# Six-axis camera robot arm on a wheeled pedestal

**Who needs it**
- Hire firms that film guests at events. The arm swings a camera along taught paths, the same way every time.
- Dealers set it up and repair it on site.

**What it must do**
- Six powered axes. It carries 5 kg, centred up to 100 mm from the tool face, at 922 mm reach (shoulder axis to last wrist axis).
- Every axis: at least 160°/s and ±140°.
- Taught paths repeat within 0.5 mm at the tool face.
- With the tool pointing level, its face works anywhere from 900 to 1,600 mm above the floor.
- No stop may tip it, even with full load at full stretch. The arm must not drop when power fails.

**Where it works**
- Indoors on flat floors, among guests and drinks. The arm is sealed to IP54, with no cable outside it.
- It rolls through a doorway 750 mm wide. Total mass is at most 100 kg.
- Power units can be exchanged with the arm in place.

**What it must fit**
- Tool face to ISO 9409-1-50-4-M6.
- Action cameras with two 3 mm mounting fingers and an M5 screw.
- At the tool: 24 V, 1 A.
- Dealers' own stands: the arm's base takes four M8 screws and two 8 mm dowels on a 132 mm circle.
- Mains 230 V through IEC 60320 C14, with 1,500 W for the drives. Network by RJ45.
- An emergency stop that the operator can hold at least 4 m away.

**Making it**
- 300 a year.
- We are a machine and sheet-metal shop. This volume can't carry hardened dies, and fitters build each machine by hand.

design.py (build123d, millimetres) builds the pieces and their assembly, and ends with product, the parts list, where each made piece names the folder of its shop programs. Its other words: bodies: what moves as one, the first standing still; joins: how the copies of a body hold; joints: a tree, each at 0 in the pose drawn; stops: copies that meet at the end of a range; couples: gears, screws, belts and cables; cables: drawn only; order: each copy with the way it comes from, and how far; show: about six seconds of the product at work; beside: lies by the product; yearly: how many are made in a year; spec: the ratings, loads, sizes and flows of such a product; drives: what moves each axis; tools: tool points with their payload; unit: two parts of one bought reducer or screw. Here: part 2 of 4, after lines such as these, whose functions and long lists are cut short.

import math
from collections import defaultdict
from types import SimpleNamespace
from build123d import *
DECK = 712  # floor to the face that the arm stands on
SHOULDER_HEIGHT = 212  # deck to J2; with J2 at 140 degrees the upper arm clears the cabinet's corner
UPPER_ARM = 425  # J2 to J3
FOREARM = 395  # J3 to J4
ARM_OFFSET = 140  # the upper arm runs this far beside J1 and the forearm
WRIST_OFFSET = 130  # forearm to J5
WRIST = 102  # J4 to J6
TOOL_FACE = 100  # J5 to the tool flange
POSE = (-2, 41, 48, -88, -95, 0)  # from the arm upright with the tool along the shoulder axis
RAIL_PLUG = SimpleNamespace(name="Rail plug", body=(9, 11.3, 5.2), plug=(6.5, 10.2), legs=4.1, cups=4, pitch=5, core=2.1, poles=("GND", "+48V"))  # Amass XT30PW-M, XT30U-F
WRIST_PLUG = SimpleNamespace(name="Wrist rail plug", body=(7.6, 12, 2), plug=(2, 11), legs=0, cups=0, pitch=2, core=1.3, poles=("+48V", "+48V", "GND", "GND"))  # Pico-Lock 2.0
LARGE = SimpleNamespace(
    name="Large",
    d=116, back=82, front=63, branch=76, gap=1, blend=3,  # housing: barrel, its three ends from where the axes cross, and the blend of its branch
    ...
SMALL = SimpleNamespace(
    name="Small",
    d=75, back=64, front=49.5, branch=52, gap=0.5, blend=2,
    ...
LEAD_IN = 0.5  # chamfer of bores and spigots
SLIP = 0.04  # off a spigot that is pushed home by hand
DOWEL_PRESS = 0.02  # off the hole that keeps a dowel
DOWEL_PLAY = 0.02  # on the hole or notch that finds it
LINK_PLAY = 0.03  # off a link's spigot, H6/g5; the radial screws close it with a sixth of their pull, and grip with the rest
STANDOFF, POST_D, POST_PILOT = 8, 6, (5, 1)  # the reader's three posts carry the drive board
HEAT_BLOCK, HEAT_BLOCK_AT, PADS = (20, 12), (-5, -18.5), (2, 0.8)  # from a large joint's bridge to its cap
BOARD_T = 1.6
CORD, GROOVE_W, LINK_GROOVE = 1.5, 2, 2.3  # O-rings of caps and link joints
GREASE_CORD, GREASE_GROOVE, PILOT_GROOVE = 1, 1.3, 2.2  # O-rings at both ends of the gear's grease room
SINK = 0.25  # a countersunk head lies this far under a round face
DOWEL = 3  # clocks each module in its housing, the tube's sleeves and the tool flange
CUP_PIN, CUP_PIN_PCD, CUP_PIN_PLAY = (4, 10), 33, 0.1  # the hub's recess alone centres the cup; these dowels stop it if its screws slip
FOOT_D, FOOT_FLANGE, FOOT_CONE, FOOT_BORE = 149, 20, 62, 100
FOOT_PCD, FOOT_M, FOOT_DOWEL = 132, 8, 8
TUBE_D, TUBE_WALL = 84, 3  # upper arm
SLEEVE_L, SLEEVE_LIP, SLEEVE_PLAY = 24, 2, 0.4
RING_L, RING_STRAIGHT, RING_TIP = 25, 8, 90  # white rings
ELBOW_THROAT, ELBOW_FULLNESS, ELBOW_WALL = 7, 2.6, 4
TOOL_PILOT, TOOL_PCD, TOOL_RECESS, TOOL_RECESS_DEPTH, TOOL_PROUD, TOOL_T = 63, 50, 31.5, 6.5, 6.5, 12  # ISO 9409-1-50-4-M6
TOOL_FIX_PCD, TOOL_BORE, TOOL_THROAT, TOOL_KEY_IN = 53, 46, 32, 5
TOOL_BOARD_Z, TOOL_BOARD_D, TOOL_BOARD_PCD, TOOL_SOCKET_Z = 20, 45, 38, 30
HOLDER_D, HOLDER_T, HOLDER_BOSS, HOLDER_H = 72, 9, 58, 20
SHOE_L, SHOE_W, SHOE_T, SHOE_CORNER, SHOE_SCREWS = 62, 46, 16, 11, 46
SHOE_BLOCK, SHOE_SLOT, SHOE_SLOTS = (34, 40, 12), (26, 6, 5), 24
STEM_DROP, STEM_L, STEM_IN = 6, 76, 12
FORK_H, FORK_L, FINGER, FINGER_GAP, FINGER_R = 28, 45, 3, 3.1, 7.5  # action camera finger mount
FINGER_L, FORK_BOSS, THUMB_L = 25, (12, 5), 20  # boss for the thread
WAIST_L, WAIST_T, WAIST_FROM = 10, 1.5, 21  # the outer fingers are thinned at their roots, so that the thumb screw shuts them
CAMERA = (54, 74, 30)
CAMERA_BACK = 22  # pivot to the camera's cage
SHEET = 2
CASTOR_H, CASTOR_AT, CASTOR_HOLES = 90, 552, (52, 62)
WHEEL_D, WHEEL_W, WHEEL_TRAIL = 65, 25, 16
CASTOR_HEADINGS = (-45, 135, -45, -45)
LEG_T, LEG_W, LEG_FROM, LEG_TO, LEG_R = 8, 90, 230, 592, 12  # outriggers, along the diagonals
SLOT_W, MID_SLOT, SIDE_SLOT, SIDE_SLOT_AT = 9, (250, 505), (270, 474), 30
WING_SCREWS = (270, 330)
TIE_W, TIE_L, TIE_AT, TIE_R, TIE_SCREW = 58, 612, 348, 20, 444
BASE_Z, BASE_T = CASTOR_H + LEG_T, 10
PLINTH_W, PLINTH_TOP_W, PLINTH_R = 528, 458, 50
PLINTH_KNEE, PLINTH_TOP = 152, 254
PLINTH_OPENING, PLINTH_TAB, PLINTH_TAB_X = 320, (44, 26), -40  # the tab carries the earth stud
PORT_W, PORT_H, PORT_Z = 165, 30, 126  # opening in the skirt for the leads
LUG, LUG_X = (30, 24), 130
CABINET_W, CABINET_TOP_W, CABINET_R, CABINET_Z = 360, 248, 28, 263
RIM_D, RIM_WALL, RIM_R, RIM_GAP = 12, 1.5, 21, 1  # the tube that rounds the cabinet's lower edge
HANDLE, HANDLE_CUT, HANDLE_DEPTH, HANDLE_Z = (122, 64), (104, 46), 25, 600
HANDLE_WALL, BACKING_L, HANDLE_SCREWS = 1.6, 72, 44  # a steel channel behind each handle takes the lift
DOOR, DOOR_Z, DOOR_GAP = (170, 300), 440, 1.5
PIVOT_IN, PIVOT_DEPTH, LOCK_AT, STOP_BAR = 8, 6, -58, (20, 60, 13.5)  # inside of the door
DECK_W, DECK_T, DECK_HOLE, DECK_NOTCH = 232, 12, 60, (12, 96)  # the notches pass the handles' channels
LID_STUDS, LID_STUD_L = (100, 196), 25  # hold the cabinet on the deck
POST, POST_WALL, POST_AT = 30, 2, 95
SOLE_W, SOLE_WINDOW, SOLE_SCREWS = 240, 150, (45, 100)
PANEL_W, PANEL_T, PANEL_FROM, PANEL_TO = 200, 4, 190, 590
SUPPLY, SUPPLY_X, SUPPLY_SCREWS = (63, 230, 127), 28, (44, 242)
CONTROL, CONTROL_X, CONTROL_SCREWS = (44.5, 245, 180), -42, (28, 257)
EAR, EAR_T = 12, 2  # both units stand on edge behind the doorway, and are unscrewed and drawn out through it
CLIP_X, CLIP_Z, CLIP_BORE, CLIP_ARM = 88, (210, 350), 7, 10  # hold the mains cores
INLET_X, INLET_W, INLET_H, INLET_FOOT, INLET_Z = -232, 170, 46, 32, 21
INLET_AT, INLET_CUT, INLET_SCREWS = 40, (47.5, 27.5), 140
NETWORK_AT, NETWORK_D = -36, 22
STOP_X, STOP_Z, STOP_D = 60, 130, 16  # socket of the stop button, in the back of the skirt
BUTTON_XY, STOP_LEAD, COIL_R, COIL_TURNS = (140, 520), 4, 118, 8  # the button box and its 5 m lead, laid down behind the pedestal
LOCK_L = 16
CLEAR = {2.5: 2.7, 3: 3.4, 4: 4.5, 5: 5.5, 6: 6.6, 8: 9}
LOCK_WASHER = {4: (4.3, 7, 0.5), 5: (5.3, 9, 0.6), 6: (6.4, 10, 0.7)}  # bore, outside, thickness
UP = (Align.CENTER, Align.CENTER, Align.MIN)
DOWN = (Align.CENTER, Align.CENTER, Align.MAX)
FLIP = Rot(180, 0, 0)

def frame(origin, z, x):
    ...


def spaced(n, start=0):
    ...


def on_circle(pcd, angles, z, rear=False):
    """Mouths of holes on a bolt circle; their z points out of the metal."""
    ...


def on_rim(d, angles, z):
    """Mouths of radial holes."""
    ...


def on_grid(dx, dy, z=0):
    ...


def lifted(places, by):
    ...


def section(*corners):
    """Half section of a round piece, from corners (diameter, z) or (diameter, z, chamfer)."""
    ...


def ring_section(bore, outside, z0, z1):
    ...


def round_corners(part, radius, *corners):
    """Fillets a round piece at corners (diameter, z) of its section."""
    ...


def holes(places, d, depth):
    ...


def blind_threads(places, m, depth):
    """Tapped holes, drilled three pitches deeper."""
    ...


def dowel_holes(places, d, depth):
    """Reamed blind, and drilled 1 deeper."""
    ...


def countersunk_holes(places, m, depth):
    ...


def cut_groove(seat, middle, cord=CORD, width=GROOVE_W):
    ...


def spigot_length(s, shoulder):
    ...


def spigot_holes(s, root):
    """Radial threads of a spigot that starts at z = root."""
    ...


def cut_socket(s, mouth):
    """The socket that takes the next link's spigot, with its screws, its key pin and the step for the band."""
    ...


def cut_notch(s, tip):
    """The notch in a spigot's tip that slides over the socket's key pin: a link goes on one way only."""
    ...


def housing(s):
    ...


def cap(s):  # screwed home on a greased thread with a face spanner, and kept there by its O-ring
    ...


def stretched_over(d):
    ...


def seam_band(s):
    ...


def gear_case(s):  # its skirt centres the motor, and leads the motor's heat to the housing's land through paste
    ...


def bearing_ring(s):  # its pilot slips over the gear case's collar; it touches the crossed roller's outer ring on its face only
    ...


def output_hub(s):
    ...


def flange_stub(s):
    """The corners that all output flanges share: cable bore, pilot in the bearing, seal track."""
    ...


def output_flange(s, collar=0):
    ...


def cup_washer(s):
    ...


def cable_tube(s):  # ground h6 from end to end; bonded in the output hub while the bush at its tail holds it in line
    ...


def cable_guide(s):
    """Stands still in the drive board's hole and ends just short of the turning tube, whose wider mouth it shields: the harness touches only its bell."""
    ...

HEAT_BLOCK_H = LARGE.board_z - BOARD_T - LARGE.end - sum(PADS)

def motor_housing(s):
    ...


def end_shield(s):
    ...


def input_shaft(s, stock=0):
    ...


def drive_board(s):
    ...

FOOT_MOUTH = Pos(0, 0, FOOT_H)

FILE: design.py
def make_white_ring():
    s = LARGE
    hem, tip, sleeve = -s.band_w, RING_L - s.band_w, SLEEVE_L - s.socket_depth + 0.5
    neck, seat = stretched_over(TUBE_D) / 2, stretched_over(s.band_d) / 2
    with BuildPart() as ring:
        with BuildSketch(Plane.XZ):
            with BuildLine():
                Polyline((RING_TIP / 2, tip), (neck, tip), (neck, sleeve), (TUBE_D / 2 + 2.5, sleeve), (s.socket / 2 + 1, 0), (seat, 0),
                         (seat, hem), (s.d / 2, hem), (s.d / 2, hem + RING_STRAIGHT))
                TangentArc((s.d / 2, hem + RING_STRAIGHT), (RING_TIP / 2, tip), tangent=(-0.25, 1))
            make_face()
        revolve(axis=Axis.Z)
    return ring.part


ELBOW_X = SMALL.link_d / 2 + ELBOW_THROAT  # the elbow bends about this line
ELBOW_Z = LARGE.link_d / 2 + ELBOW_THROAT
ELBOW_MOUTH = frame((ARM_OFFSET - LARGE.front - LARGE.gap, 0, 0), (1, 0, 0), (0, 0, 1))
FOREARM_END = FOREARM - SMALL.branch
FOREARM_TIP = FOREARM_END + spigot_length(SMALL, shoulder=True)
FOREARM_HOLES = spigot_holes(SMALL, FOREARM_END)


def elbow_sections(wall=0, count=13):
    """Ovals fanned about the throat, from the large joint's circle to the forearm's."""
    wide, slim, ovals = LARGE.link_d / 2, SMALL.link_d / 2, []
    for k in range(count):
        t = k / (count - 1)
        sin, cos = math.sin(t * math.pi / 2), math.cos(t * math.pi / 2)
        heel = ((abs(cos) / (ELBOW_Z + wide)) ** ELBOW_FULLNESS + (sin / (ELBOW_X + slim)) ** ELBOW_FULLNESS) ** (-1 / ELBOW_FULLNESS)
        width = slim + (wide - slim) * (1 + math.cos(math.pi * t ** 1.3)) / 2
        outward = Vector(-sin, 0, -cos)
        centre = Vector(ELBOW_X, 0, ELBOW_Z) + outward * ((heel + ELBOW_THROAT) / 2)
        oval = Edge.make_ellipse((heel - ELBOW_THROAT) / 2 - wall + 1e-4, width - wall, Plane(centre, -outward, (-cos, 0, sin)))
        ovals.append(Face(Wire([oval])))
    return ovals


def forearm_skin(stock=0):
    with BuildPart() as skin:
        loft(elbow_sections())
        extrude(elbow_sections()[0], ELBOW_MOUTH.position.X - ELBOW_X + stock, dir=(1, 0, 0))
        extrude(elbow_sections()[-1], FOREARM_TIP - ELBOW_Z + stock, dir=(0, 0, 1))
    return skin.part


def forearm_room(past=0):
    bore, neck = SMALL.link_d - 2 * ELBOW_WALL, ELBOW_MOUTH.position.X - ELBOW_X
    ovals = elbow_sections(ELBOW_WALL)
    with BuildPart() as room:
        loft(ovals)
        extrude(ovals[0], 4, dir=(1, 0, 0))
        extrude(ovals[-1], FOREARM_END - 22 - ELBOW_Z, dir=(0, 0, 1))
        revolve(ELBOW_MOUTH * section((0, 3 - neck), (LARGE.link_d - 2 * ELBOW_WALL - 1, 3 - neck), (LARGE.passage, 11 - neck), (LARGE.passage, past), (0, past)), Axis.X)
        tip = FOREARM_TIP + past
        revolve(section((0, FOREARM_END - 23), (bore - 1, FOREARM_END - 23), (SMALL.spigot_bore, FOREARM_END - 4), (SMALL.spigot_bore, tip), (0, tip)), Axis.Z)
    return room.part


def make_forearm():
    spigot, tip = SMALL.socket - LINK_PLAY, FOREARM_TIP
    with BuildPart() as arm:
        add(forearm_skin())
        add(forearm_room(), mode=Mode.SUBTRACT)
        cut_socket(LARGE, ELBOW_MOUTH)
        revolve(section((spigot, FOREARM_END), (SMALL.d + 2, FOREARM_END), (SMALL.d + 2, tip), (spigot - 2 * LEAD_IN, tip), (spigot, tip - LEAD_IN)), Axis.Z, mode=Mode.SUBTRACT)
        cut_groove(SMALL.socket, FOREARM_END + LINK_GROOVE)
        cut_notch(SMALL, Pos(0, 0, tip))
        holes(FOREARM_HOLES, SMALL.link_m, (SMALL.socket - SMALL.spigot_bore) / 2 + 0.5)
    return arm.part


WRIST_COLLAR = WRIST_OFFSET - SMALL.front - SMALL.gap - SMALL.branch


def make_wrist_flange():
    return output_flange(SMALL, WRIST_COLLAR)


# ================================================================ tool end and camera holder
TOOL_Z = TOOL_FACE - SMALL.front  # in J6's frame
TOOL_FIXINGS = on_circle(TOOL_FIX_PCD, spaced(4, 22.5), 0)
TOOL_THREADS = on_circle(TOOL_PCD, spaced(4, 45), 0)
TOOL_DOWEL = on_circle(TOOL_PCD, [90], 0)
TOOL_KEY = on_circle(TOOL_FIX_PCD, [270], 0)
TOOL_KEY_HOLE = on_circle(TOOL_FIX_PCD, [270], -TOOL_T, rear=True)
TOOL_BOARD_HOLES = on_circle(TOOL_BOARD_PCD, spaced(2), TOOL_BOARD_Z)
TOOL_SOCKET = on_rim(SMALL.d, [90], TOOL_SOCKET_Z)
SHOE_HOLES = [Pos(x, 0, 0) for x in (-SHOE_SCREWS / 2, SHOE_SCREWS / 2)]
SHOE_H = SHOE_T + SHOE_BLOCK[2]
FORK_W = 3 * FINGER + 2 * FINGER_GAP
FORK_PIVOT = Pos(0, 0, FORK_L - FINGER_R)
THUMB_SEAT = FORK_PIVOT * Pos(0, FORK_W / 2, 0) * Rot(-90, 0, 0)


def make_tool_housing():  # the lip seal's track is hard anodised, as on the other joints; the rest is masked, and the outside polished
    s, top, floor = SMALL, TOOL_Z - TOOL_PROUD, TOOL_Z - TOOL_T
    with BuildPart() as cup:
        revolve(section(*flange_stub(s), (s.d, s.gap, 0.3), (s.d, top, 1), (TOOL_PILOT, top, LEAD_IN), (TOOL_PILOT, floor), (TOOL_BORE, floor, 0.3),
                        (TOOL_BORE, TOOL_BOARD_Z), (TOOL_THROAT, TOOL_BOARD_Z), (TOOL_THROAT, s.out_floor)), Axis.Z)
        round_corners(cup, s.web_root, (s.seal[0], s.gap))
        holes(s.out_holes, CLEAR[s.out_m], s.out_floor - s.pilot_end)
        dowel_holes(s.flange_pin_hole, s.out_pin[0] + DOWEL_PLAY, s.out_pin_out)
        dowel_holes(lifted(TOOL_KEY, floor), DOWEL - DOWEL_PRESS, TOOL_KEY_IN)
        blind_threads(lifted(TOOL_FIXINGS, floor), 4, 10)
        blind_threads(TOOL_BOARD_HOLES, 2.5, 6)
        holes(TOOL_SOCKET, 8, (s.d - TOOL_BORE) / 2 + 1)
    return cup.part


def make_tool_flange():  # ISO 9409-1-50-4-M6
    with BuildPart() as flange:
        revolve(section((0, -TOOL_T), (TOOL_PILOT - SLIP, -TOOL_T, LEAD_IN), (TOOL_PILOT - SLIP, 0, LEAD_IN), (TOOL_RECESS, 0, LEAD_IN),
                        (TOOL_RECESS, -TOOL_RECESS_DEPTH), (0, -TOOL_RECESS_DEPTH)), Axis.Z)
        dowel_holes(TOOL_KEY_HOLE, DOWEL + DOWEL_PLAY, TOOL_KEY_IN)
        holes(TOOL_THREADS, 6, TOOL_T)
        holes(TOOL_DOWEL, 6, TOOL_T)
        holes(TOOL_FIXINGS, CLEAR[4], TOOL_T)
        holes(TOOL_FIXINGS, 7.5, 4.5)
    return flange.part


def make_tool_board():
    with BuildPart() as board:
        with BuildSketch():
            Circle(TOOL_BOARD_D / 2)
            with PolarLocations(TOOL_BOARD_PCD / 2, 2):
                Circle(CLEAR[2.5] / 2, mode=Mode.SUBTRACT)
        extrude(amount=BOARD_T)
    return board.part


def make_tool_socket():
    with BuildPart() as socket:
        revolve(section((0, -14), (8, -14), (8, 0), (10, 0), (10, 1.5, 0.4), (6, 1.5), (6, -4), (0, -4)), Axis.Z)
    return socket.part


def make_holder_plate():
    with BuildPart() as plate:
        revolve(section((0, -4), (TOOL_RECESS - SLIP, -4, LEAD_IN), (TOOL_RECESS - SLIP, 0), (HOLDER_D, 0, LEAD_IN), (HOLDER_D, HOLDER_T, 1.5), (HOLDER_BOSS, HOLDER_T),
                        (HOLDER_BOSS, HOLDER_H, 1), (0, HOLDER_H)), Axis.Z)
        holes(lifted(TOOL_THREADS, HOLDER_H), CLEAR[6], HOLDER_H)
        holes(lifted(TOOL_THREADS, HOLDER_H), 12, HOLDER_H - HOLDER_T - 1)
        holes(lifted(TOOL_DOWEL, HOLDER_H), 6.1, HOLDER_H)
        holes(lifted(SHOE_HOLES, HOLDER_H), 5, HOLDER_H)
    return plate.part


def make_camera_shoe():
    with BuildPart() as shoe:
        with BuildSketch() as base:
            Rectangle(SHOE_L, SHOE_W)
            chamfer(base.vertices(), SHOE_CORNER)
        extrude(amount=SHOE_T)
        with BuildSketch(Plane.XY.offset(SHOE_T)):
            RectangleRounded(*SHOE_BLOCK[:2], 3)
        extrude(amount=SHOE_BLOCK[2])
        with BuildSketch(Plane.XY.offset(SHOE_H)):
            with GridLocations(0, SHOE_SLOTS, 1, 2):
                SlotOverall(*SHOE_SLOT[:2])
        extrude(amount=-SHOE_SLOT[2], mode=Mode.SUBTRACT)
        holes(lifted(SHOE_HOLES, SHOE_T), CLEAR[5], SHOE_T)
        blind_threads([Pos(STEM_DROP, 0, SHOE_H)], 8, STEM_IN + 2)
    return shoe.part


def fork_side():
    with BuildSketch(Plane.XZ) as side:
        Rectangle(FORK_H, FORK_L, align=(Align.CENTER, Align.MIN))
        fillet(side.vertices().group_by(Axis.Y)[-1], FINGER_R)
    return side.sketch


def make_camera_fork():
    side = fork_side()
    with BuildPart() as fork:
        extrude(side, FORK_W / 2, both=True)
        with Locations((0, 0, FORK_L)), GridLocations(0, FINGER + FINGER_GAP, 1, 2):
            Box(FORK_H, FINGER_GAP, FINGER_L, align=DOWN, mode=Mode.SUBTRACT)
        with Locations((0, 0, WAIST_FROM)), GridLocations(0, FORK_W, 1, 2):
            Box(FORK_H, 2 * (FINGER - WAIST_T), WAIST_L, align=UP, mode=Mode.SUBTRACT)
        with Locations(THUMB_SEAT * Pos(0, 0, -FORK_W)):
            Cylinder(FORK_BOSS[0] / 2, FORK_BOSS[1], align=DOWN)
        holes([THUMB_SEAT], 5, FORK_W + FORK_BOSS[1])
        holes([THUMB_SEAT], CLEAR[5], FORK_W - FINGER - 1)
        blind_threads([Pos(STEM_DROP, 0, 0) * FLIP], 8, STEM_IN + 2)
    return fork.part


def make_stem():
    with BuildPart() as rod:
        revolve(section((0, 0), (8, 0, 0.6), (8, -STEM_L, 0.6), (0, -STEM_L)), Axis.Z)
    return rod.part


def make_stem_nut():
    with BuildPart() as nut:
        with BuildSketch():
            RegularPolygon(6.5, 6, major_radius=False)
            Circle(4, mode=Mode.SUBTRACT)
        extrude(amount=4)
    return nut.part


def make_thumb_screw():
    with BuildPart() as screw:
        revolve(section((0, -THUMB_L), (5, -THUMB_L, 0.5), (5, 0), (9, 0), (9, 8), (16, 8), (16, 16, 1), (0, 16)), Axis.Z)
        with Locations((0, 0, 8)), PolarLocations(8.8, 8):
            Cylinder(1.8, 8, align=UP, mode=Mode.SUBTRACT)
    return screw.part


def make_action_camera():
    high, wide, deep = CAMERA
    front = CAMERA_BACK + deep
    with BuildPart() as camera:
        with BuildSketch(Plane.XY.offset(CAMERA_BACK)):
            RectangleRounded(high, wide, 6)
        extrude(amount=deep)
        chamfer(camera.edges().filter_by(Plane.XY), 1.5)
        with BuildSketch(Plane.XY.offset(front)):  # lens cover
            with Locations((-9.5, 20)):
                RectangleRounded(31, 30, 5)
        extrude(amount=6)
        holes([Pos(-9.5, 20, front + 6)], 18, 1)
        with BuildSketch(Plane.XY.offset(front)):  # front screen
            with Locations((-8, -16)):
                RectangleRounded(28, 28, 3)
        extrude(amount=-0.8, mode=Mode.SUBTRACT)
        for y in (-1, 1):  # the cage's two 3 mm fingers fill the gaps, as when the fork is drawn shut on them
            with BuildSketch(Plane.XZ.offset(y * (FINGER + FINGER_GAP) / 2)):
                Circle(FINGER_R)
                Rectangle(2 * FINGER_R, CAMERA_BACK, align=(Align.CENTER, Align.MIN))
                Circle(2.6, mode=Mode.SUBTRACT)
            extrude(amount=FINGER_GAP / 2 - 0.02, both=True)
        with Locations((0, 0, CAMERA_BACK)):
            Box(FORK_H, FORK_W + 6, CAMERA_BACK - FINGER_R - 2, align=DOWN)
    return camera.part


# ================================================================ pedestal
BASE_TOP = BASE_Z + BASE_T
DECK_TOP = DECK - SHEET
LEGS = [Rot(0, 0, a) for a in spaced(4, 45)]
CASTOR_SCREWS = [Pos(CASTOR_AT, 0, 0) * at for at in on_grid(*CASTOR_HOLES)]
TIE_HOLES = [Pos(x * (TIE_SCREW - SIDE_SLOT_AT) / math.sqrt(2), (TIE_SCREW + SIDE_SLOT_AT) / math.sqrt(2) - TIE_AT, 0) for x in (-1, 1)]
WING_HOLES = [leg * Pos(r, 0, 0) for leg in LEGS for r in WING_SCREWS]
SOLE_HOLES = on_grid(*(2 * v for v in SOLE_SCREWS)) + on_grid(*(2 * v for v in SOLE_SCREWS[::-1]))
LUG_HOLES = on_grid(2 * LUG_X, PLINTH_W - 2 * SHEET - LUG[1])
INLET_HOLES = [Pos(INLET_X + INLET_FOOT - 10, y, 0) for y in (-INLET_SCREWS / 2, INLET_SCREWS / 2)]
EARTH_HOLE = Pos(INLET_X + INLET_FOOT - 10, -7.5, 0)
DECK_BOLTS = on_circle(FOOT_PCD, spaced(4, 45), 0)
DECK_DOWELS = on_circle(FOOT_PCD, spaced(2), 0)
UNIT_HOLES = [Pos(x, DOOR_Z, 0) * at for x, pattern in ((SUPPLY_X, SUPPLY_SCREWS), (CONTROL_X, CONTROL_SCREWS)) for at in on_grid(*pattern)]
CLIP_HOLES = [Pos(CLIP_X - CLIP_ARM, z, 0) for z in CLIP_Z]
PANEL_HOLES = UNIT_HOLES + CLIP_HOLES
HANDLE_HOLES = [Pos(x, 0, 0) for x in (-HANDLE_SCREWS / 2, HANDLE_SCREWS / 2)]
STOP_FACE = frame((STOP_X, PLINTH_W / 2, STOP_Z), (0, 1, 0), (-1, 0, 0))
POST_L = DECK_TOP - DECK_T - BASE_TOP - BASE_T


def taper(low_w, low_z, top_w, top_z, corner):
    """A tapered sheet shell by its inner face: half widths, lean of the sides, and the bend radius that gives that corner in plan."""
    lean = math.atan((low_w - top_w) / 2 / (top_z - low_z))
    edge = math.atan(math.sqrt(2) * math.tan(lean))
    radius = round((corner - SHEET) * (math.sqrt(2) - 1) / (math.sqrt(2) / math.cos(lean) - 1 / math.cos(edge)), 1)
    return SimpleNamespace(low=low_w / 2 - SHEET, top=top_w / 2 - SHEET, z0=low_z, z1=top_z, lean=lean, radius=radius)


SLOPE = taper(PLINTH_W, PLINTH_KNEE, PLINTH_TOP_W, PLINTH_TOP, PLINTH_R)
CABINET = taper(CABINET_W, CABINET_Z, CABINET_TOP_W, DECK, CABINET_R)


def cabinet_side(angle, z):
    """The outer face of the cabinet at height z: x to the right, y up the slope, z outward."""
    half = CABINET.low - (z - CABINET.z0) * math.tan(CABINET.lean) + SHEET / math.cos(CABINET.lean)
    return Rot(0, 0, angle) * frame((half, 0, z), (math.cos(CABINET.lean), 0, math.sin(CABINET.lean)), (0, 1, 0))


HANDLES = [cabinet_side(a, HANDLE_Z) for a in (0, 180)]
DOOR_AT = cabinet_side(90, DOOR_Z)
PIVOT = Pos(DOOR[0] / 2 - PIVOT_IN, 0, -PIVOT_DEPTH)


def tapered_shell(t):
    past = 40
    with BuildPart() as former:
        with BuildSketch(Plane.XY.offset(t.z0 - past)):
            Rectangle(*[2 * (t.low + past * math.tan(t.lean))] * 2)
        extrude(amount=t.z1 - t.z0 + 2 * past, taper=math.degrees(t.lean))
        fillet(former.edges().filter_by(Plane.XY, reverse=True), t.radius)
        split(bisect_by=Plane.XY.offset(t.z0), keep=Keep.TOP)
        split(bisect_by=Plane.XY.offset(t.z1), keep=Keep.BOTTOM)
    return Solid.thicken(Shell(former.faces().filter_by(Axis.Z, reverse=True)), SHEET)


def make_cabinet():
    with BuildPart() as shell:
        add(tapered_shell(CABINET))
        for at, size, corner in [(at, HANDLE_CUT, 2) for at in HANDLES] + [(DOOR_AT, [v + 2 * DOOR_GAP for v in DOOR], 3 + DOOR_GAP)]:
            with BuildSketch(Plane(at)):
                RectangleRounded(*size, corner)
            extrude(amount=2 * SHEET, both=True, mode=Mode.SUBTRACT)
    return shell.part


RIM_HALF = CABINET.low - RIM_D / 2 / math.cos(CABINET.lean)


def make_cabinet_rim():
    a, butt = RIM_HALF, RIM_GAP / 2
    with BuildPart() as rim:
        with BuildLine() as line:
            FilletPolyline((butt, a), (a, a), (a, -a), (-a, -a), (-a, a), (-butt, a), radius=RIM_R)
        with BuildSketch(Plane((butt, a, 0), z_dir=(1, 0, 0))):
            Circle(RIM_D / 2)
            Circle(RIM_D / 2 - RIM_WALL, mode=Mode.SUBTRACT)
        sweep(path=line.wire())
    return rim.part


def make_cabinet_lid():
    with BuildPart() as lid:
        with BuildSketch():
            RectangleRounded(2 * CABINET.top, 2 * CABINET.top, CABINET_R - SHEET + 0.3)
            Circle(FOOT_D / 2 + 1, mode=Mode.SUBTRACT)  # round the deck's seat
        extrude(amount=SHEET)
    return lid.part


def make_handle_backing():
    wide = HANDLE_CUT[1] + 2 * SHEET
    with BuildPart() as channel:
        Box(BACKING_L, wide, HANDLE_DEPTH, align=UP)
        with Locations((0, 0, SHEET)):
            Box(BACKING_L, HANDLE_CUT[1], HANDLE_DEPTH, align=UP, mode=Mode.SUBTRACT)
        holes(lifted(HANDLE_HOLES, SHEET), 4, SHEET)
    return channel.part


def make_door():
    with BuildPart() as door:
        with BuildSketch():
            RectangleRounded(*DOOR, 3)
            with BuildSketch(mode=Mode.SUBTRACT):  # double-D hole of a 19 mm cam lock
                with Locations((LOCK_AT, 0)):
                    Circle(9.6)
                    Rectangle(20, 16.2, mode=Mode.INTERSECT)
        extrude(amount=SHEET)
    return door.part


def make_door_stop():
    with BuildPart() as bar:
        Box(*STOP_BAR, align=DOWN)
    return bar.part


def make_plinth_skirt():
    with BuildPart() as skirt:
        with BuildSketch():
            RectangleRounded(PLINTH_W, PLINTH_W, PLINTH_R)
            RectangleRounded(PLINTH_W - 2 * SHEET, PLINTH_W - 2 * SHEET, PLINTH_R - SHEET, mode=Mode.SUBTRACT)
        extrude(amount=PLINTH_KNEE - BASE_Z)
        with BuildSketch(Plane.YZ.offset(-PLINTH_W / 2)):
            with Locations((0, PORT_Z - BASE_Z)):
                RectangleRounded(PORT_W, PORT_H, 3)
        extrude(amount=SHEET, mode=Mode.SUBTRACT)
        holes([Pos(0, 0, -BASE_Z) * STOP_FACE], STOP_D + 0.4, SHEET)
    return skirt.part


def make_plinth_slope():
    with BuildPart() as slope:
        add(tapered_shell(SLOPE))
    return slope.part


def make_plinth_top():
    with BuildPart() as top:
        with BuildSketch():
            RectangleRounded(2 * SLOPE.top, 2 * SLOPE.top, PLINTH_R - SHEET + 0.3)
            RectangleRounded(PLINTH_OPENING, PLINTH_OPENING, 15, mode=Mode.SUBTRACT)
            with Locations((PLINTH_TAB_X, PLINTH_OPENING / 2)):
                RectangleRounded(PLINTH_TAB[0], 2 * PLINTH_TAB[1], 5)
        extrude(amount=SHEET)
    return top.part


def make_plinth_lug():
    with BuildPart() as lug:
        Box(*LUG, LEG_T, align=UP)
        holes([Pos(0, 0, LEG_T)], 6, LEG_T)
    return lug.part

def make_base_plate():
    side = PLINTH_W - 2 * SHEET - 2
    with BuildPart() as plate:
        with BuildSketch():
            RectangleRounded(side, side, PLINTH_R - SHEET - 1)
        extrude(amount=BASE_T)
        countersunk_holes([at * FLIP for at in SOLE_HOLES], 8, BASE_T + 1)  # the outriggers slide in under these heads
        for places, d in ((WING_HOLES, 8), (LUG_HOLES, CLEAR[6]), (INLET_HOLES + [EARTH_HOLE], 5)):
            holes(lifted(places, BASE_T), d, BASE_T)
    return plate.part


def make_outrigger():
    with BuildPart() as leg:
        with BuildSketch():
            with Locations(((LEG_FROM + LEG_TO) / 2, 0)):
                RectangleRounded(LEG_TO - LEG_FROM, LEG_W, LEG_R)
            for (start, end), y in ((MID_SLOT, 0), (SIDE_SLOT, SIDE_SLOT_AT), (SIDE_SLOT, -SIDE_SLOT_AT)):
                with Locations(((start + end) / 2, y)):
                    SlotOverall(end - start, SLOT_W, mode=Mode.SUBTRACT)
        extrude(amount=LEG_T)
        holes(lifted(CASTOR_SCREWS, LEG_T), 6, LEG_T)
    return leg.part


def make_tie_bar():
    with BuildPart() as bar:
        with BuildSketch():
            RectangleRounded(TIE_L, TIE_W, TIE_R)
        extrude(amount=LEG_T)
        holes(lifted(TIE_HOLES, LEG_T), 8, LEG_T)
    return bar.part


def make_frame_sole():
    with BuildPart() as sole:
        with BuildSketch():
            RectangleRounded(SOLE_W, SOLE_W, 10)
            RectangleRounded(SOLE_WINDOW, SOLE_WINDOW, 15, mode=Mode.SUBTRACT)
        extrude(amount=BASE_T)
        holes(lifted(SOLE_HOLES, BASE_T), 8, BASE_T)
        holes(on_grid(2 * POST_AT, 2 * POST_AT, BASE_T), 10, BASE_T)  # the posts' vents
    return sole.part


def make_frame_post():
    with BuildPart() as post:
        with BuildSketch():
            RectangleRounded(POST, POST, 2 * POST_WALL)
            RectangleRounded(POST - 2 * POST_WALL, POST - 2 * POST_WALL, POST_WALL, mode=Mode.SUBTRACT)
        extrude(amount=POST_L)
    return post.part


def make_deck_plate():  # its raised seat is faced after welding and left bare: the foot stands on steel
    top = DECK_T + SHEET
    with BuildPart() as deck:
        with BuildSketch():
            RectangleRounded(DECK_W, DECK_W, 18)
            with GridLocations(DECK_W, 0, 2, 1):
                RectangleRounded(2 * DECK_NOTCH[0], DECK_NOTCH[1], 8, mode=Mode.SUBTRACT)
        extrude(amount=DECK_T)
        Cylinder(FOOT_D / 2, top, align=UP)
        holes([Pos(0, 0, top)], DECK_HOLE, top)
        holes(on_grid(*LID_STUDS, DECK_T), 8, DECK_T)
        holes(lifted(DECK_BOLTS, top), FOOT_M, top)
        holes(lifted(DECK_DOWELS, top), FOOT_DOWEL - DOWEL_PRESS, top)
    return deck.part


def make_equipment_panel():
    with BuildPart() as panel:
        with BuildSketch():
            with Locations((0, (PANEL_FROM + PANEL_TO) / 2)):
                RectangleRounded(PANEL_W, PANEL_TO - PANEL_FROM, 4)
        extrude(amount=PANEL_T)
        holes(lifted(PANEL_HOLES, PANEL_T), 4, PANEL_T)
    return panel.part


def make_inlet_panel():
    with BuildPart() as panel:
        with BuildSketch(Plane.XZ) as side:
            Polygon((0, 0), (INLET_FOOT, 0), (INLET_FOOT, SHEET), (SHEET, SHEET), (SHEET, INLET_H), (0, INLET_H), align=None)
            fillet(side.vertices().sort_by_distance((SHEET, SHEET, 0))[0], SHEET)
            fillet(side.vertices().sort_by_distance((0, 0, 0))[0], 2 * SHEET)
        extrude(amount=INLET_W / 2, both=True)
        with BuildSketch(Plane.YZ):
            with Locations((INLET_AT, INLET_Z)):
                RectangleRounded(*INLET_CUT, 1)
            with Locations((NETWORK_AT, INLET_Z)):
                Circle(NETWORK_D / 2 + 0.1)
        extrude(amount=SHEET, mode=Mode.SUBTRACT)
        holes([Pos(-INLET_X, 0, SHEET) * at for at in INLET_HOLES + [EARTH_HOLE]], CLEAR[5], SHEET)
    return panel.part


# ---------------------------------------------------------------- bought parts of the pedestal
WHEEL_AT = Pos(WHEEL_TRAIL, 0, WHEEL_D / 2 - CASTOR_H)


def make_castor_plate():
    with BuildPart() as plate:
        with BuildSketch():
            RectangleRounded(CASTOR_HOLES[0] + 15, CASTOR_HOLES[1] + 15, 7)
            with Locations(*on_grid(*CASTOR_HOLES)):
                Circle(CLEAR[6] / 2, mode=Mode.SUBTRACT)
        extrude(amount=-2.5)
        revolve(section((0, -2.5), (50, -2.5), (50, -9, 2), (12, -9), (12, -15.2), (20, -15.2), (20, -17), (0, -17)), Axis.Z)  # ball race and king pin
    return plate.part


def make_castor_fork():
    axle = WHEEL_AT.position
    with BuildPart() as fork:
        revolve(section((12.2, -9.1), (50, -9.1, 1), (50, -15, 1), (12.2, -15)), Axis.Z)
        for y in (-1, 1):
            with BuildSketch(Plane.XZ.offset(y * (WHEEL_W / 2 + 4.75))):
                Polygon((-22, -14), (-18, -36), (axle.X - 9, axle.Z - 8), (axle.X + 11, axle.Z + 2), (24, -14), align=None)
                with Locations((axle.X, axle.Z)):
                    Circle(12)
            extrude(amount=1.25, both=True)
        with BuildSketch(Plane.XZ):  # brake pedal
            Polygon((-20, -14), (-25, -14), (-31, -34), (-42, -40), (-41, -43), (-28, -37), (-21, -20), (-17, -20), align=None)
        extrude(amount=WHEEL_W / 2 + 4, both=True)
        with Locations(WHEEL_AT * Rot(90, 0, 0)):
            Cylinder(4, WHEEL_W + 12)
        with Locations(*[WHEEL_AT * Rot(a, 0, 0) * Pos(0, 0, WHEEL_W / 2 + 6) for a in (90, -90)]):
            Cylinder(6.5, 3, align=UP)
    return fork.part


def make_castor_wheel():
    w, hub = WHEEL_W / 2, WHEEL_W / 2 + 3.3
    with BuildPart() as wheel:
        revolve(section((8.1, -hub), (18, -hub), (22, 4 - w), (44, 4 - w), (48, -w), (WHEEL_D, -w), (WHEEL_D, w), (48, w), (44, w - 4), (22, w - 4), (18, hub), (8.1, hub)), Axis.Z)
        fillet(wheel.edges().filter_by(GeomType.CIRCLE).group_by(SortBy.RADIUS)[-1], 6)
    return wheel.part


def make_wing_screw():
    with BuildPart() as screw:
        revolve(section((0, -16), (8, -16, 0.8), (8, 0), (16, 0), (12.5, 10), (0, 10)), Axis.Z)
        with BuildSketch(Plane.XZ):
            with Locations((-12, 12.5), (12, 12.5)):
                Circle(7.5)
            Polygon((-7, 1), (7, 1), (16, 7), (10, 10), (-10, 10), (-16, 7), align=None)
        extrude(amount=1.8, both=True)
    return screw.part


def make_star_knob():
    with BuildPart() as knob:
        revolve(section((0, -16), (8, -16, 0.8), (8, 0), (18, 0), (18, 7), (44, 9), (44, 19, 2), (0, 19)), Axis.Z)
        with Locations((0, 0, 6)), PolarLocations(25, 6):
            Cylinder(7.5, 14, align=UP, mode=Mode.SUBTRACT)
    return knob.part


def snap_barbs(half, width):
    """Two ramps that catch 0.6 behind a 2 mm sheet."""
    for side in (-1, 1):
        with BuildPart(mode=Mode.PRIVATE) as barb:
            with BuildSketch(Plane.XZ):
                Polygon((half - 0.5, -SHEET), (half - 0.5, -SHEET - 6), (half, -SHEET - 6), (half + 0.6, -SHEET - 0.5), (half + 0.6, -SHEET), align=None)
            extrude(amount=width / 2, both=True)
        add(barb.part.rotate(Axis.Z, 90 - 90 * side))


def make_handle():
    cup = [v - 0.2 for v in HANDLE_CUT]
    with BuildPart() as handle:
        with BuildSketch():
            RectangleRounded(*HANDLE, 4)
        extrude(amount=3)
        chamfer(handle.edges().group_by(Axis.Z)[-1], 1.5)
        with BuildSketch():
            RectangleRounded(*cup, 3)
        extrude(amount=-HANDLE_DEPTH)
        with BuildSketch(Plane.XY.offset(3)):
            RectangleRounded(*[v - 2 * HANDLE_WALL for v in cup], 2)
        extrude(amount=HANDLE_WALL - HANDLE_DEPTH - 3, mode=Mode.SUBTRACT)
        holes(HANDLE_HOLES, CLEAR[4], HANDLE_DEPTH)
        snap_barbs(cup[0] / 2, 14)
    return handle.part


def make_hinge_pin_leaf():
    with BuildPart() as leaf:
        with Locations((0, 0, DOOR_GAP + 1)):
            Box(24, 2 * (PIVOT_DEPTH - SHEET), 14, align=UP)
        revolve(section((0, -14), (4, -14, 0.5), (4, -0.9), (7, -0.9), (7, 4), (0, 4)), Axis.Z)
    return leaf.part


def make_hinge_eye_leaf():
    with BuildPart() as leaf:
        with BuildSketch(Plane.XY.offset(-1)):
            with Locations((-8, 0)):
                SlotCenterToCenter(16, 2 * (PIVOT_DEPTH - SHEET))
            Circle(2.05, mode=Mode.SUBTRACT)
        extrude(amount=-14)
    return leaf.part


def make_lock_barrel():
    with BuildPart() as barrel:
        Cylinder(9.5, LOCK_L, align=DOWN)
        Box(20, 16, 40, mode=Mode.INTERSECT)
        revolve(section((0, 0), (23, 0), (23, 2.5, 1.2), (0, 2.5)), Axis.Z)
        holes([Pos(0, 0, 2.5)], 13.1, LOCK_L + 3)
    return barrel.part


def make_lock_nut():
    with BuildPart() as nut:
        with BuildSketch(Plane.XY.offset(-SHEET)):
            RegularPolygon(11, 6, major_radius=False)
            Circle(9.5, mode=Mode.SUBTRACT)
        extrude(amount=-3)
    return nut.part


def make_lock_cam():
    grip = LOCK_L + 0.2
    with BuildPart() as cam:
        revolve(ring_section(0, 13, -grip, 2.5), Axis.Z)
        with BuildSketch(Plane.XY.offset(-grip)):
            with Locations((-13.5, 0)):
                SlotOverall(43, 16)
        extrude(amount=-2)
        with Locations((0, 0, 2.5)):
            Box(1.6, 8, 8, align=DOWN, mode=Mode.SUBTRACT)  # keyway
    return cam.part


SUPPLY_TERMINALS = {"live": -30, "neutral": -45, "earth": -60, "minus": 45, "plus": 60}
CONTROL_PLUGS = {"arm": (0, 95, 18), "plus": (0, 60, 11), "minus": (0, 45, 11), "network": (11, -90, 14), "stop": (-11, -90, 14)}
PLUG_OUT = 14


def ears(size, pattern):
    Box(pattern[0] + EAR, size[1] + 2 * EAR, EAR_T, align=UP)
    holes(on_grid(*pattern, EAR_T), CLEAR[4], EAR_T)


def make_power_supply():
    with BuildPart() as supply:
        Box(*SUPPLY, align=UP)
        ears(SUPPLY, SUPPLY_SCREWS)
        holes([Pos(0, SUPPLY[1] / 2, SUPPLY[2] / 2) * Rot(-90, 0, 0)], 56, 2)  # fan
        with Locations(*[(0, y, SUPPLY[2]) for y in SUPPLY_TERMINALS.values()]):  # shrouded terminals, facing the door
            Box(14, 11, PLUG_OUT, align=UP)
    return supply.part


def make_control_box():
    with BuildPart() as box:
        with BuildSketch():
            RectangleRounded(*CONTROL[:2], 6)
        extrude(amount=CONTROL[2])
        ears(CONTROL, CONTROL_SCREWS)
        for x, y, d in CONTROL_PLUGS.values():  # sockets with their keyed plugs
            with Locations((x, y, CONTROL[2])):
                Cylinder(d / 2, PLUG_OUT, align=UP)
    return box.part


def make_stop_button_box():  # at work it stands with the operator, out of the arm's reach, or hangs there by its magnet
    with BuildPart() as box:
        with BuildSketch():
            RectangleRounded(64, 90, 8)
        extrude(amount=40)
        with Locations((0, 15, 40)):
            Cylinder(11, 12, align=UP)
        with Locations((0, 15, 52)):
            Cylinder(20, 10, align=UP)
        with Locations((-15, -26, 40), (15, -26, 40)):
            Cylinder(7, 3, align=UP)
        holes([FLIP], 25.1, 4)
    return box.part


def make_button_box_magnet():
    with BuildPart() as magnet:
        Cylinder(12.5, 4, align=UP)
    return magnet.part


def make_mains_inlet():  # IEC 60320 C14
    body = [v - 0.2 for v in INLET_CUT]
    with BuildPart() as inlet:
        Box(body[0] + 4, body[1] + 4, 3, align=UP)
        with BuildSketch():
            RectangleRounded(*body, 1.5)
        extrude(amount=-22)
        with Locations((-9, 3, 3)):
            Box(24.6, 16.6, 16.5, align=DOWN, mode=Mode.SUBTRACT)
        with Locations((-9, -10, 3)):
            Box(24, 7, 0.5, align=UP)  # fuse drawer
        with Locations((15, 0, 3)):
            Box(12.6, 17.6, 3, align=UP)  # rocker
        with Locations(*[(x, 0, -22) for x in (-12, 0, 12)]):
            Box(7, 4, 14, align=DOWN)  # tabs, drawn with their fully insulated receptacles on
        snap_barbs(body[0] / 2, 8)
    return inlet.part


def make_network_socket():  # RJ45
    with BuildPart() as socket:
        revolve(section((0, -28), (NETWORK_D, -28), (NETWORK_D, 0), (27, 0), (27, 3, 1), (0, 3)), Axis.Z)
        with Locations((0, 0, 3)):
            Box(12, 9, 14, align=DOWN, mode=Mode.SUBTRACT)
    return socket.part


def make_network_nut():
    with BuildPart() as nut:
        with BuildSketch(Plane.XY.offset(-SHEET)):
            RegularPolygon(13.5, 6, major_radius=False)
            Circle(NETWORK_D / 2, mode=Mode.SUBTRACT)
        extrude(amount=-4)
    return nut.part


def make_stop_socket():  # M12, coding A
    with BuildPart() as socket:
        revolve(section((0, -15), (STOP_D, -15), (STOP_D, 0), (20, 0), (20, 4, 0.4), (12, 4), (12, -5), (8.4, -5), (8.4, 3.5), (0, 3.5)), Axis.Z)
    return socket.part


def make_stop_plug():  # M12, coding A, moulded on the button's lead
    with BuildPart() as plug:
        revolve(section((0, 3.6), (8.5, 3.6), (8.5, -3), (12, -3, 0.4), (12, 4), (15, 4, 0.5), (15, 16, 0.5), (13, 16), (13, 38), (8, 42), (7, 48), (0, 48)), Axis.Z)
    return plug.part


def make_stop_socket_nut():
    with BuildPart() as nut:
        with BuildSketch(Plane.XY.offset(-SHEET)):
            RegularPolygon(9.5, 6, major_radius=False)
            Circle(STOP_D / 2, mode=Mode.SUBTRACT)
        extrude(amount=-3)
    return nut.part


def make_cable_clip():
    middle = CLIP_BORE / 2 + 1
    with BuildPart() as clip:
        with BuildSketch(Plane.XZ):
            Rectangle(CLIP_ARM + 5, EAR_T, align=(Align.MAX, Align.MIN))
            with Locations((0, middle)):
                Circle(middle)
                Circle(CLIP_BORE / 2, mode=Mode.SUBTRACT)
        extrude(amount=5, both=True)
        holes([Pos(-CLIP_ARM, 0, EAR_T)], CLEAR[4], EAR_T)
    return clip.part


def make_earth_stud():
    with BuildPart() as stud:
        revolve(section((0, 0), (6.5, 0), (6.5, 1), (5, 1), (5, 10, 0.5), (0, 10)), Axis.Z)
    return stud.part


def make_lid_stud():
    with BuildPart() as stud:
        revolve(section((0, 0), (7.5, 0), (7.5, 1), (6, 1), (6, LID_STUD_L, 0.5), (0, LID_STUD_L)), Axis.Z)
    return stud.part


def make_lid_washer():
    with BuildPart() as washer:
        revolve(ring_section(6.4, 12, 0, 1.6), Axis.Z)
    return washer.part


def make_lid_nut():
    with BuildPart() as nut:
        with BuildSketch():
            RegularPolygon(5, 6, major_radius=False)
            Circle(3, mode=Mode.SUBTRACT)
        extrude(amount=5.2)
    return nut.part


def make_earth_nut():
    with BuildPart() as nut:
        with BuildSketch():
            RegularPolygon(4, 6, major_radius=False)
        extrude(amount=4.7)
        Cylinder(3.75, 6.2, align=UP)
        holes([Pos(0, 0, 6.2)], 5, 6.2)
    return nut.part


def make_earth_tag():
    with BuildPart() as tag:
        with BuildSketch():
            SlotOverall(40, 10)
            Circle(2.65, mode=Mode.SUBTRACT)
        extrude(amount=1)
        with Locations((-15, 0, 1), (15, 0, 1)):
            Box(8, 5, 5, align=UP)
    return tag.part


# ================================================================ the joints' pieces in their two sizes
def make_large_housing():
    return housing(LARGE)


def make_large_cap():
    return cap(LARGE)


def make_large_seam_band():
    return seam_band(LARGE)


def make_large_gear_case():
    return gear_case(LARGE)


def make_large_bearing_ring():
    return bearing_ring(LARGE)


def make_large_output_hub():
    return output_hub(LARGE)


def make_large_output_flange():
    return output_flange(LARGE)


def make_large_cup_washer():
    return cup_washer(LARGE)


def make_large_cable_tube():
    return cable_tube(LARGE)


def make_large_cable_guide():
    return cable_guide(LARGE)


def make_large_motor_housing():
    return motor_housing(LARGE)


def make_large_end_shield():
    return end_shield(LARGE)


def make_large_input_shaft():
    return input_shaft(LARGE)


def make_large_drive_board():
    return drive_board(LARGE)


def make_small_housing():
    return housing(SMALL)


def make_small_cap():
    return cap(SMALL)


def make_small_seam_band():
    return seam_band(SMALL)


def make_small_gear_case():
    return gear_case(SMALL)


def make_small_bearing_ring():
    return bearing_ring(SMALL)


def make_small_output_hub():
    return output_hub(SMALL)


def make_small_output_flange():
    return output_flange(SMALL)


def make_small_cup_washer():
    return cup_washer(SMALL)


def make_small_cable_tube():
    return cable_tube(SMALL)


def make_small_cable_guide():
    return cable_guide(SMALL)


def make_small_motor_housing():
    return motor_housing(SMALL)


def make_small_end_shield():
    return end_shield(SMALL)


def make_small_input_shaft():
    return input_shaft(SMALL)


def make_small_drive_board():
    return drive_board(SMALL)


# ================================================================ where the links stand
TURRET = Pos(0, 0, DECK + SHOULDER_HEIGHT) * Rot(0, 0, POSE[0])
UPPER = TURRET * Rot(POSE[1], 0, 0)
FORE = UPPER * Pos(0, 0, UPPER_ARM) * Rot(POSE[2], 0, 0)
WRIST_1 = FORE * Pos(WRIST_OFFSET, 0, FOREARM) * Rot(POSE[3], 0, 0)
WRIST_2 = WRIST_1 * Pos(0, 0, WRIST) * Rot(0, 0, POSE[4])


def joint(name, s, link, centre, output, branch, housing_on, output_on, sense):
    return SimpleNamespace(name=name, s=s, at=link * frame(centre, output, branch) * Pos(0, 0, s.front), case=housing_on, out=output_on, rotor=f"{name} rotor", sense=sense)


JOINTS = J1, J2, J3, J4, J5, J6 = [
    joint("J1", LARGE, TURRET, (0, 0, 0), (0, 0, -1), (1, 0, 0), "shoulder", "pedestal", -1),
    joint("J2", LARGE, UPPER, (ARM_OFFSET, 0, 0), (-1, 0, 0), (0, 0, 1), "upper arm", "shoulder", -1),
    joint("J3", LARGE, UPPER, (ARM_OFFSET, 0, UPPER_ARM), (-1, 0, 0), (0, 0, -1), "upper arm", "forearm", -1),
    joint("J4", SMALL, FORE, (0, 0, FOREARM), (1, 0, 0), (0, 0, -1), "forearm", "wrist 1", 1),
    joint("J5", SMALL, WRIST_1, (0, 0, 0), (0, 0, 1), (-1, 0, 0), "wrist 1", "wrist 2", 1),
    joint("J6", SMALL, WRIST_2, (0, 0, 0), (1, 0, 0), (0, 0, -1), "wrist 2", "tool", 1),
]
SOCKETS = [Pos(0, 0, DECK) * FOOT_MOUTH, J1.at * LARGE.branch_end, FORE * ELBOW_MOUTH, J5.at * SMALL.branch_end, J6.at * SMALL.branch_end]
for each, mouth in zip(JOINTS, SOCKETS):  # each output is clocked to the socket that it sits in
    each.spigot_at = mouth * FLIP
    each.out_at = each.spigot_at * Pos(0, 0, -each.s.gap - (WRIST_COLLAR if each is J4 else 0))
J6.spigot_at, J6.out_at = None, J6.at * Rot(0, 0, POSE[5])
FLANGE = J6.out_at * Pos(0, 0, TOOL_Z)

SPARE = {RAIL_PLUG.name: "Spare rail socket", WRIST_PLUG.name: "Spare wrist rail socket"}  # the three large boards are alike
PLACES, BODIES, JOINS, STANDARD = defaultdict(list), defaultdict(list, pedestal=[]), [], {}


def point(at, *xyz):
    return [round(v, 3) for v in (at * Pos(*xyz)).position] if xyz else [round(v, 3) for v in at.position]


def way(at, *xyz):
    return [round(v, 6) for v in (at * Pos(*xyz)).position - at.position]


def put(piece, body, *places):
    """Copies of a piece on a body; gives their names."""
    first = len(PLACES[piece]) + 1
    PLACES[piece] += places
    names = [f"{piece}-{first + k}" for k in range(len(places))]
    BODIES[body] += names
    return names


def join(these, those, how):
    JOINS.extend([a, b, how] for a in these for b in those)


def step(names, at=Location(), side=1, travel=150):
    """These come along the z of that frame, from its plus or minus side."""
    return {"put": names, "from": way(at, 0, 0, side), "travel": travel}


def group(name, steps):
    return {"group": name, "steps": steps}


def screws(m, length, body, places, travel=150):
    """Socket screws are class 12.9; those of the arm, and its countersunk ones, go in with thread locker."""
    piece = f"Socket screw M{m} x {length}"
    STANDARD[piece] = f"ISO4762 M{m}x{length}"
    return step(put(piece, body, *places), places[0], travel=travel)


def locked_screws(m, length, body, places, travel=150):
    """Screws through thin sheet stretch too little to stay tight: each has a sprung lock washer under its head"""
    return [step(put(f"Lock washer M{m}", body, *places), places[0], travel=travel), screws(m, length, body, lifted(places, LOCK_WASHER[m][2]), travel)]


def radial_screws(m, length, body, at, mouths):
    piece = f"Countersunk screw M{m} x {length}"
    STANDARD[piece] = f"ISO10642 M{m}x{length}"
    return [step(put(piece, body, at * mouth), at * mouth, travel=length + 5) for mouth in lifted(mouths, -SINK)]


def dowels(size, body, *places):
    return put("Dowel {} x {}".format(*size), body, *places)


def key_pin(s, body, mouth, socket):
    """The pin that is pressed through a socket's wall before its link goes in."""
    at = mouth * s.key_hole[0]
    pin = dowels(s.key, body, at * Pos(0, 0, -s.key[1] - 0.5))
    join(pin, socket, "press")
    return step(pin, at, travel=15)


def link_seal(s, body, spigot):
    return step(put(f"{s.name} link seal", body, spigot * Pos(0, 0, LINK_GROOVE)), spigot, travel=25)


def build_joint(j, flange):
    """The steps that build one joint aside, from the motor outward, up to its output flange."""
    s, at, out = j.s, j.at, j.out_at
    fixed = lambda piece, place=Location(): put(f"{s.name} {piece}", j.case, at * place)
    spinning = lambda piece, place=Location(): put(f"{s.name} {piece}", j.rotor, at * place)
    turning = lambda piece, place=Location(): put(f"{s.name} {piece}", j.out, out * place)
    front, rear = (lambda names, travel=150: step(names, at, 1, travel)), (lambda names: step(names, at, -1))
    here = lambda places: [at * place for place in places]

    motor_case, shaft, magnets = fixed("motor housing"), spinning("input shaft"), spinning("rotor")
    j.stack, j.magnets, shield = fixed("stator"), magnets, fixed("end shield")
    balls = [(spinning("ball bearing inner", Pos(0, 0, z)), fixed("ball bearing outer", Pos(0, 0, z))) for z in (s.wall_back, s.rear_ball)]
    j.cam, j.cup, disc, motor_ring = spinning("wave generator"), turning("flexspline"), spinning("brake disc"), spinning("motor encoder ring")
    hub, tube, output_ring = turning("output hub"), turning("cable tube"), turning("output encoder ring")
    ring, seal, board = fixed("bearing ring"), fixed("lip seal"), fixed("drive board", s.board_at)
    top, spare = s.board_top, s.tube_plugs[:2] if j is J3 else s.wrist_plugs
    plugs = [name for p, place in s.plugs for name in put(SPARE[p.name] if (p, place) in spare else p.name, j.case, at * top * place)]
    j.housing, pin = fixed("housing"), put("Dowel 3 x 12", j.case, at * s.dowel_hole[0] * Pos(0, 0, -7))
    j.flange = put(flange, j.out, out)
    lead_bush, cable_bush = fixed("lead bush", Pos(0, s.lead_r, s.shield_back)), turning("cable bush")
    felt, tail_bush = spinning("felt ring", Pos(0, 0, s.shaft_top - 0.5)), spinning("tube bush", Pos(0, 0, s.tail))
    clip = spinning("circlip")
    reader_plug = put("Encoder plug", j.case, at * s.board_at * Pos(0, s.reader_plug, 0) * FLIP)
    out_pin = dowels(s.out_pin, j.out, out * s.out_pin_hole[0] * Pos(0, 0, -s.out_pin_in))
    cup_pins = dowels(CUP_PIN, j.out, *[out * hole for hole in lifted(s.cup_pin_holes, 0.2 - s.boss[2])])
    join(j.stack, motor_case, "glue")
    join(balls[1][1], shield, "glue")  # sets while the wave washer preloads the pair
    join(magnets + disc + motor_ring + tail_bush, shaft, "glue")  # retaining compound
    join(balls[0][0] + balls[1][0] + j.cam, shaft, "press")
    join(clip, shaft, "snap")
    join(out_pin, hub, "press" if s.out_pin_fit < 0 else "glue")  # retaining compound
    join(cup_pins, hub, "press")
    join(felt, shaft, "glue")
    join(lead_bush, shield, "glue")
    join(cable_bush, j.flange, "glue")
    join(hub + output_ring, tube, "glue")
    join(seal, ring, "press")
    join(plugs + reader_plug, board, "solder")
    join(pin, j.housing, "press")

    motor = [
        {"put": motor_case}, front(fixed("motor housing seal", Pos(0, 0, s.spline_back - PILOT_GROOVE)), 10), rear(j.stack + fixed("windings")),
        group(f"{j.name} shaft", [{"put": shaft}, front(felt), rear(tail_bush), rear(magnets), front([*balls[0][0], *balls[0][1]]), rear([*balls[1][0], *balls[1][1]])]),
        rear([f"@{j.name} shaft"]), rear(fixed("wave washer")), rear(shield), rear(lead_bush), *radial_screws(3, 8, j.case, at, s.shield_holes), front(j.cam), front(clip, 10)]
    # The two splines are meshed first, in the open. The cam is eased into them while its shaft is turned, and case, bearing and brake follow.
    # The bearing's inner ring is clamped on flange sealant, and thread locker seals the threads that open into the grease room
    gear = [
        group(f"{j.name} gear", [
            {"put": hub}, front(out_pin), *([rear(cup_pins)] if cup_pins else []), rear(j.cup), rear(turning("cup washer", Pos(0, 0, s.boss_back - s.clamp_t))),
            screws(s.cup_m, s.cup_l_screw, j.out, [out * hole for hole in lifted(s.cup_holes, s.boss[2] + s.clamp_t)]), rear(tube), rear(fixed("circular spline"))]),
        front([f"@{j.name} gear"]), front(fixed("gear case")), screws(s.spline_m, s.spline_l, j.case, here(s.spline_holes)),
        front(turning("crossed roller inner") + fixed("crossed roller outer")),
        front(fixed("gear case seal", Pos(0, 0, (s.gland + s.race_top) / 2)), 15), front(ring), front(seal), screws(s.mount_m, s.ring_l, j.case, here(lifted(s.ring_holes, s.rim)))]
    electrics = [
        rear(fixed("brake") + disc), screws(3, 14, j.case, here(lifted(s.brake_holes, s.brake_w - 3.5))),
        rear(motor_ring), rear(output_ring), rear(fixed("encoder reader")), rear(fixed("cable guide")),
        group(f"{j.name} board", [{"put": board}, rear(plugs), front(reader_plug)]), rear([f"@{j.name} board"]),
        screws(3, 16, j.case, here(lifted(s.post_holes, STANDOFF + BOARD_T)))]
    if s is LARGE:
        stack = [put(piece, j.case, at * top * Pos(*HEAT_BLOCK_AT, z)) for piece, z in (("Bridge pad", 0), ("Heat block", PADS[0]), ("Cap pad", PADS[0] + HEAT_BLOCK_H))]
        join(stack[0], board, "glue")  # both pads are self-adhesive
        join(stack[0] + stack[2], stack[1], "glue")
        electrics += [rear(names) for names in stack]
    bench = []
    if j is J6:  # the tool flange's dowel is pressed in while the bare housing stands on the anvil
        tool_key = dowels((DOWEL, 8), j.out, FLANGE * TOOL_KEY[0] * Pos(0, 0, -TOOL_T - TOOL_KEY_IN))
        join(tool_key, j.flange, "press")
        bench = [group("tool housing", [{"put": j.flange}, front(tool_key)])]
    return [{"put": j.housing}, front(pin), key_pin(s, j.case, at * s.branch_end, j.housing),
            group(f"{j.name} module", motor + gear + electrics), front([f"@{j.name} module"], 180),  # on flange sealant
            screws(s.mount_m, s.mount_l, j.case, here(lifted(s.mount_holes, s.rim))),
            *bench, front(["@tool housing"] if bench else j.flange), front(cable_bush), screws(s.out_m, s.out_l, j.out, [out * hole for hole in s.out_holes]),
            *([link_seal(s, j.out, j.spigot_at)] if j.spigot_at else [])]


def link(s, body, mouth, cover=None):
    """Screws round a socket, and the band that is stretched over them."""
    steps = radial_screws(s.link_m, s.link_l, body, mouth, s.socket_holes)
    band = put(cover or f"{s.name} seam band", body, mouth)
    return steps + [{"put": band, "in_place": "threaded"}]  # it waits, stretched, on the link and is then rolled into its step


def close_joint(j):
    s = j.s
    lid, seal = put(f"{s.name} cap", j.case, j.at), put(f"{s.name} cap seal", j.case, j.at * Pos(0, 0, s.cap_groove))
    return [group(f"{j.name} cap", [{"put": lid}, step(seal, j.at, 1, 20)]), step([f"@{j.name} cap"], j.at, -1, 25)]


# ---------------------------------------------------------------- the pedestal, from the base plate up
P = "pedestal"
PANEL_AT = frame((0, POST / 2 - POST_AT, 0), (0, 1, 0), (-1, 0, 0))
SUPPLY_AT, CONTROL_AT = (PANEL_AT * Pos(x, DOOR_Z, PANEL_T) for x in (SUPPLY_X, CONTROL_X))
CLIPS = [PANEL_AT * Pos(CLIP_X, z, PANEL_T) for z in CLIP_Z]
BUTTON_AT = Pos(*BUTTON_XY, 0)
INLET_FACE = frame((INLET_X, 0, BASE_TOP + INLET_Z), (-1, 0, 0), (0, 1, 0))
EARTH_AT = Pos(0, 0, BASE_TOP + SHEET) * EARTH_HOLE * Rot(0, 0, 90)
STUDS = {  # the earth studs; their wires leave along y
    "sole": Pos(-100, EARTH_HOLE.position.Y, BASE_TOP + BASE_T) * Rot(0, 0, 90),
    "post": frame((-POST_AT, POST_AT + POST / 2, 340), (0, 1, 0), (-1, 0, 0)),
    "plinth": Pos(PLINTH_TAB_X, (PLINTH_OPENING - PLINTH_TAB[1]) / 2, PLINTH_TOP),
    "cabinet": DOOR_AT * Pos(115, -60, -SHEET) * FLIP,
    "door": DOOR_AT * Pos(30, -60, -SHEET) * FLIP,
}
HINGES = [DOOR_AT * PIVOT * Pos(0, v * DOOR[1] / 2, 0) * Rot(-90 * v, 0, 0) for v in (1, -1)]
LOCK = DOOR_AT * Pos(LOCK_AT, 0, 0)
CASTORS = [leg * Pos(CASTOR_AT, 0, CASTOR_H) for leg in LEGS]
FORKS = [Pos(at.position) * Rot(0, 0, heading) for at, heading in zip(CASTORS, CASTOR_HEADINGS)]
TIES = [Rot(0, 0, a) * Pos(0, TIE_AT, BASE_Z) for a in spaced(4)]
from_below = lambda places, z: [Pos(0, 0, z) * at * FLIP for at in places]


def earth_point(name, on, body=P):
    """A stud welded to that piece, and the tag that a lock nut clamps on its flange."""
    at = STUDS[name]
    stud = put("Earth stud", body, at)
    join(stud, on, "weld")
    return [step(names, at, travel=15) for names in (stud, put("Earth tag", body, at * Pos(0, 0, 1)), put("Earth nut", body, at * Pos(0, 0, 2)))]


base = put("Base plate", P, Pos(0, 0, BASE_Z))
# The outriggers slide in their slots for transport; they stand drawn out and clamped, as at work, without joints of their own
legs = put("Outrigger", P, *[leg * Pos(0, 0, CASTOR_H) for leg in LEGS])
ORDER = [{"put": base}, step(legs, side=-1, travel=30), step(put("Wing screw", P, *from_below(WING_HOLES, CASTOR_H)), side=-1, travel=30),
         step(put("Tie bar", P, *TIES), travel=30), step(put("Star knob", P, *[tie * hole * Pos(0, 0, -LEG_T) * FLIP for tie in TIES for hole in TIE_HOLES]), side=-1, travel=30)]
for k, (leg, at, fork) in enumerate(zip(LEGS, CASTORS, FORKS), 1):
    castor = put("Castor plate", P, at) + put("Castor fork", f"castor {k}", fork) + put("Castor wheel", f"wheel {k}", fork * WHEEL_AT * Rot(90, 0, 0))
    ORDER += [step(castor, side=-1, travel=30), *locked_screws(6, 10, P, [leg * hole for hole in from_below(CASTOR_SCREWS, CASTOR_H - 2.5)], 12)]

inlet_panel = put("Inlet panel", P, Pos(INLET_X, 0, BASE_TOP))
inlet = put("Mains inlet", P, INLET_FACE * Pos(INLET_AT, 0, 0))
join(inlet, inlet_panel, "snap")
ORDER += [step(inlet_panel), *locked_screws(5, 12, P, lifted(INLET_HOLES, BASE_TOP + SHEET)),
          step(put("Earth tag", P, EARTH_AT)), *locked_screws(5, 12, P, [EARTH_AT * Pos(0, 0, 1)]), step(inlet, INLET_FACE, travel=45),
          step(put("Network socket", P, INLET_FACE * Pos(NETWORK_AT, 0, 0)), INLET_FACE, travel=45), step(put("Network nut", P, INLET_FACE * Pos(NETWORK_AT, 0, 0)), INLET_FACE, -1, 40)]

sole, deck = put("Frame sole", P, Pos(0, 0, BASE_TOP)), put("Deck plate", P, Pos(0, 0, DECK_TOP - DECK_T))
posts, panel = put("Frame post", P, *on_grid(2 * POST_AT, 2 * POST_AT, BASE_TOP + BASE_T)), put("Equipment panel", P, PANEL_AT)
deck_pins = put("Dowel 8 x 20", P, *lifted(DECK_DOWELS, DECK - 12))
join(posts, sole + deck, "weld")  # MIG fillets
join(panel, posts[::2], "weld")  # stitched
join(deck_pins, deck, "press")
sideways = lambda names: {"put": names, "from": [1, 0, 0], "travel": 260}

ORDER += [group("frame", [{"put": sole}, step(posts), step(deck), sideways(panel), *earth_point("sole", sole), *earth_point("post", posts[1:2])]),
          step(["@frame"]), *radial_screws(8, 20, P, Location(), from_below(SOLE_HOLES, BASE_Z)), step(deck_pins, travel=30),
          *[step(put(unit, P, at), PANEL_AT, travel=300) for unit, at in (("Power supply", SUPPLY_AT), ("Control box", CONTROL_AT))],
          *locked_screws(4, 6, P, [PANEL_AT * hole for hole in lifted(UNIT_HOLES, PANEL_T + EAR_T)], 60),
          step(put("Cable clip", P, *CLIPS), PANEL_AT, travel=30), screws(4, 6, P, [PANEL_AT * hole for hole in lifted(CLIP_HOLES, PANEL_T + EAR_T)], 60)]

skirt, slope = put("Plinth skirt", P, Pos(0, 0, BASE_Z)), put("Plinth slope", P, Location())
plinth_top, lugs = put("Plinth top", P, Pos(0, 0, PLINTH_TOP - SHEET)), put("Plinth lug", P, *lifted(LUG_HOLES, BASE_TOP))
join(skirt + plinth_top, slope, "weld")  # TIG outside corners, ground flush
join(lugs, skirt, "weld")
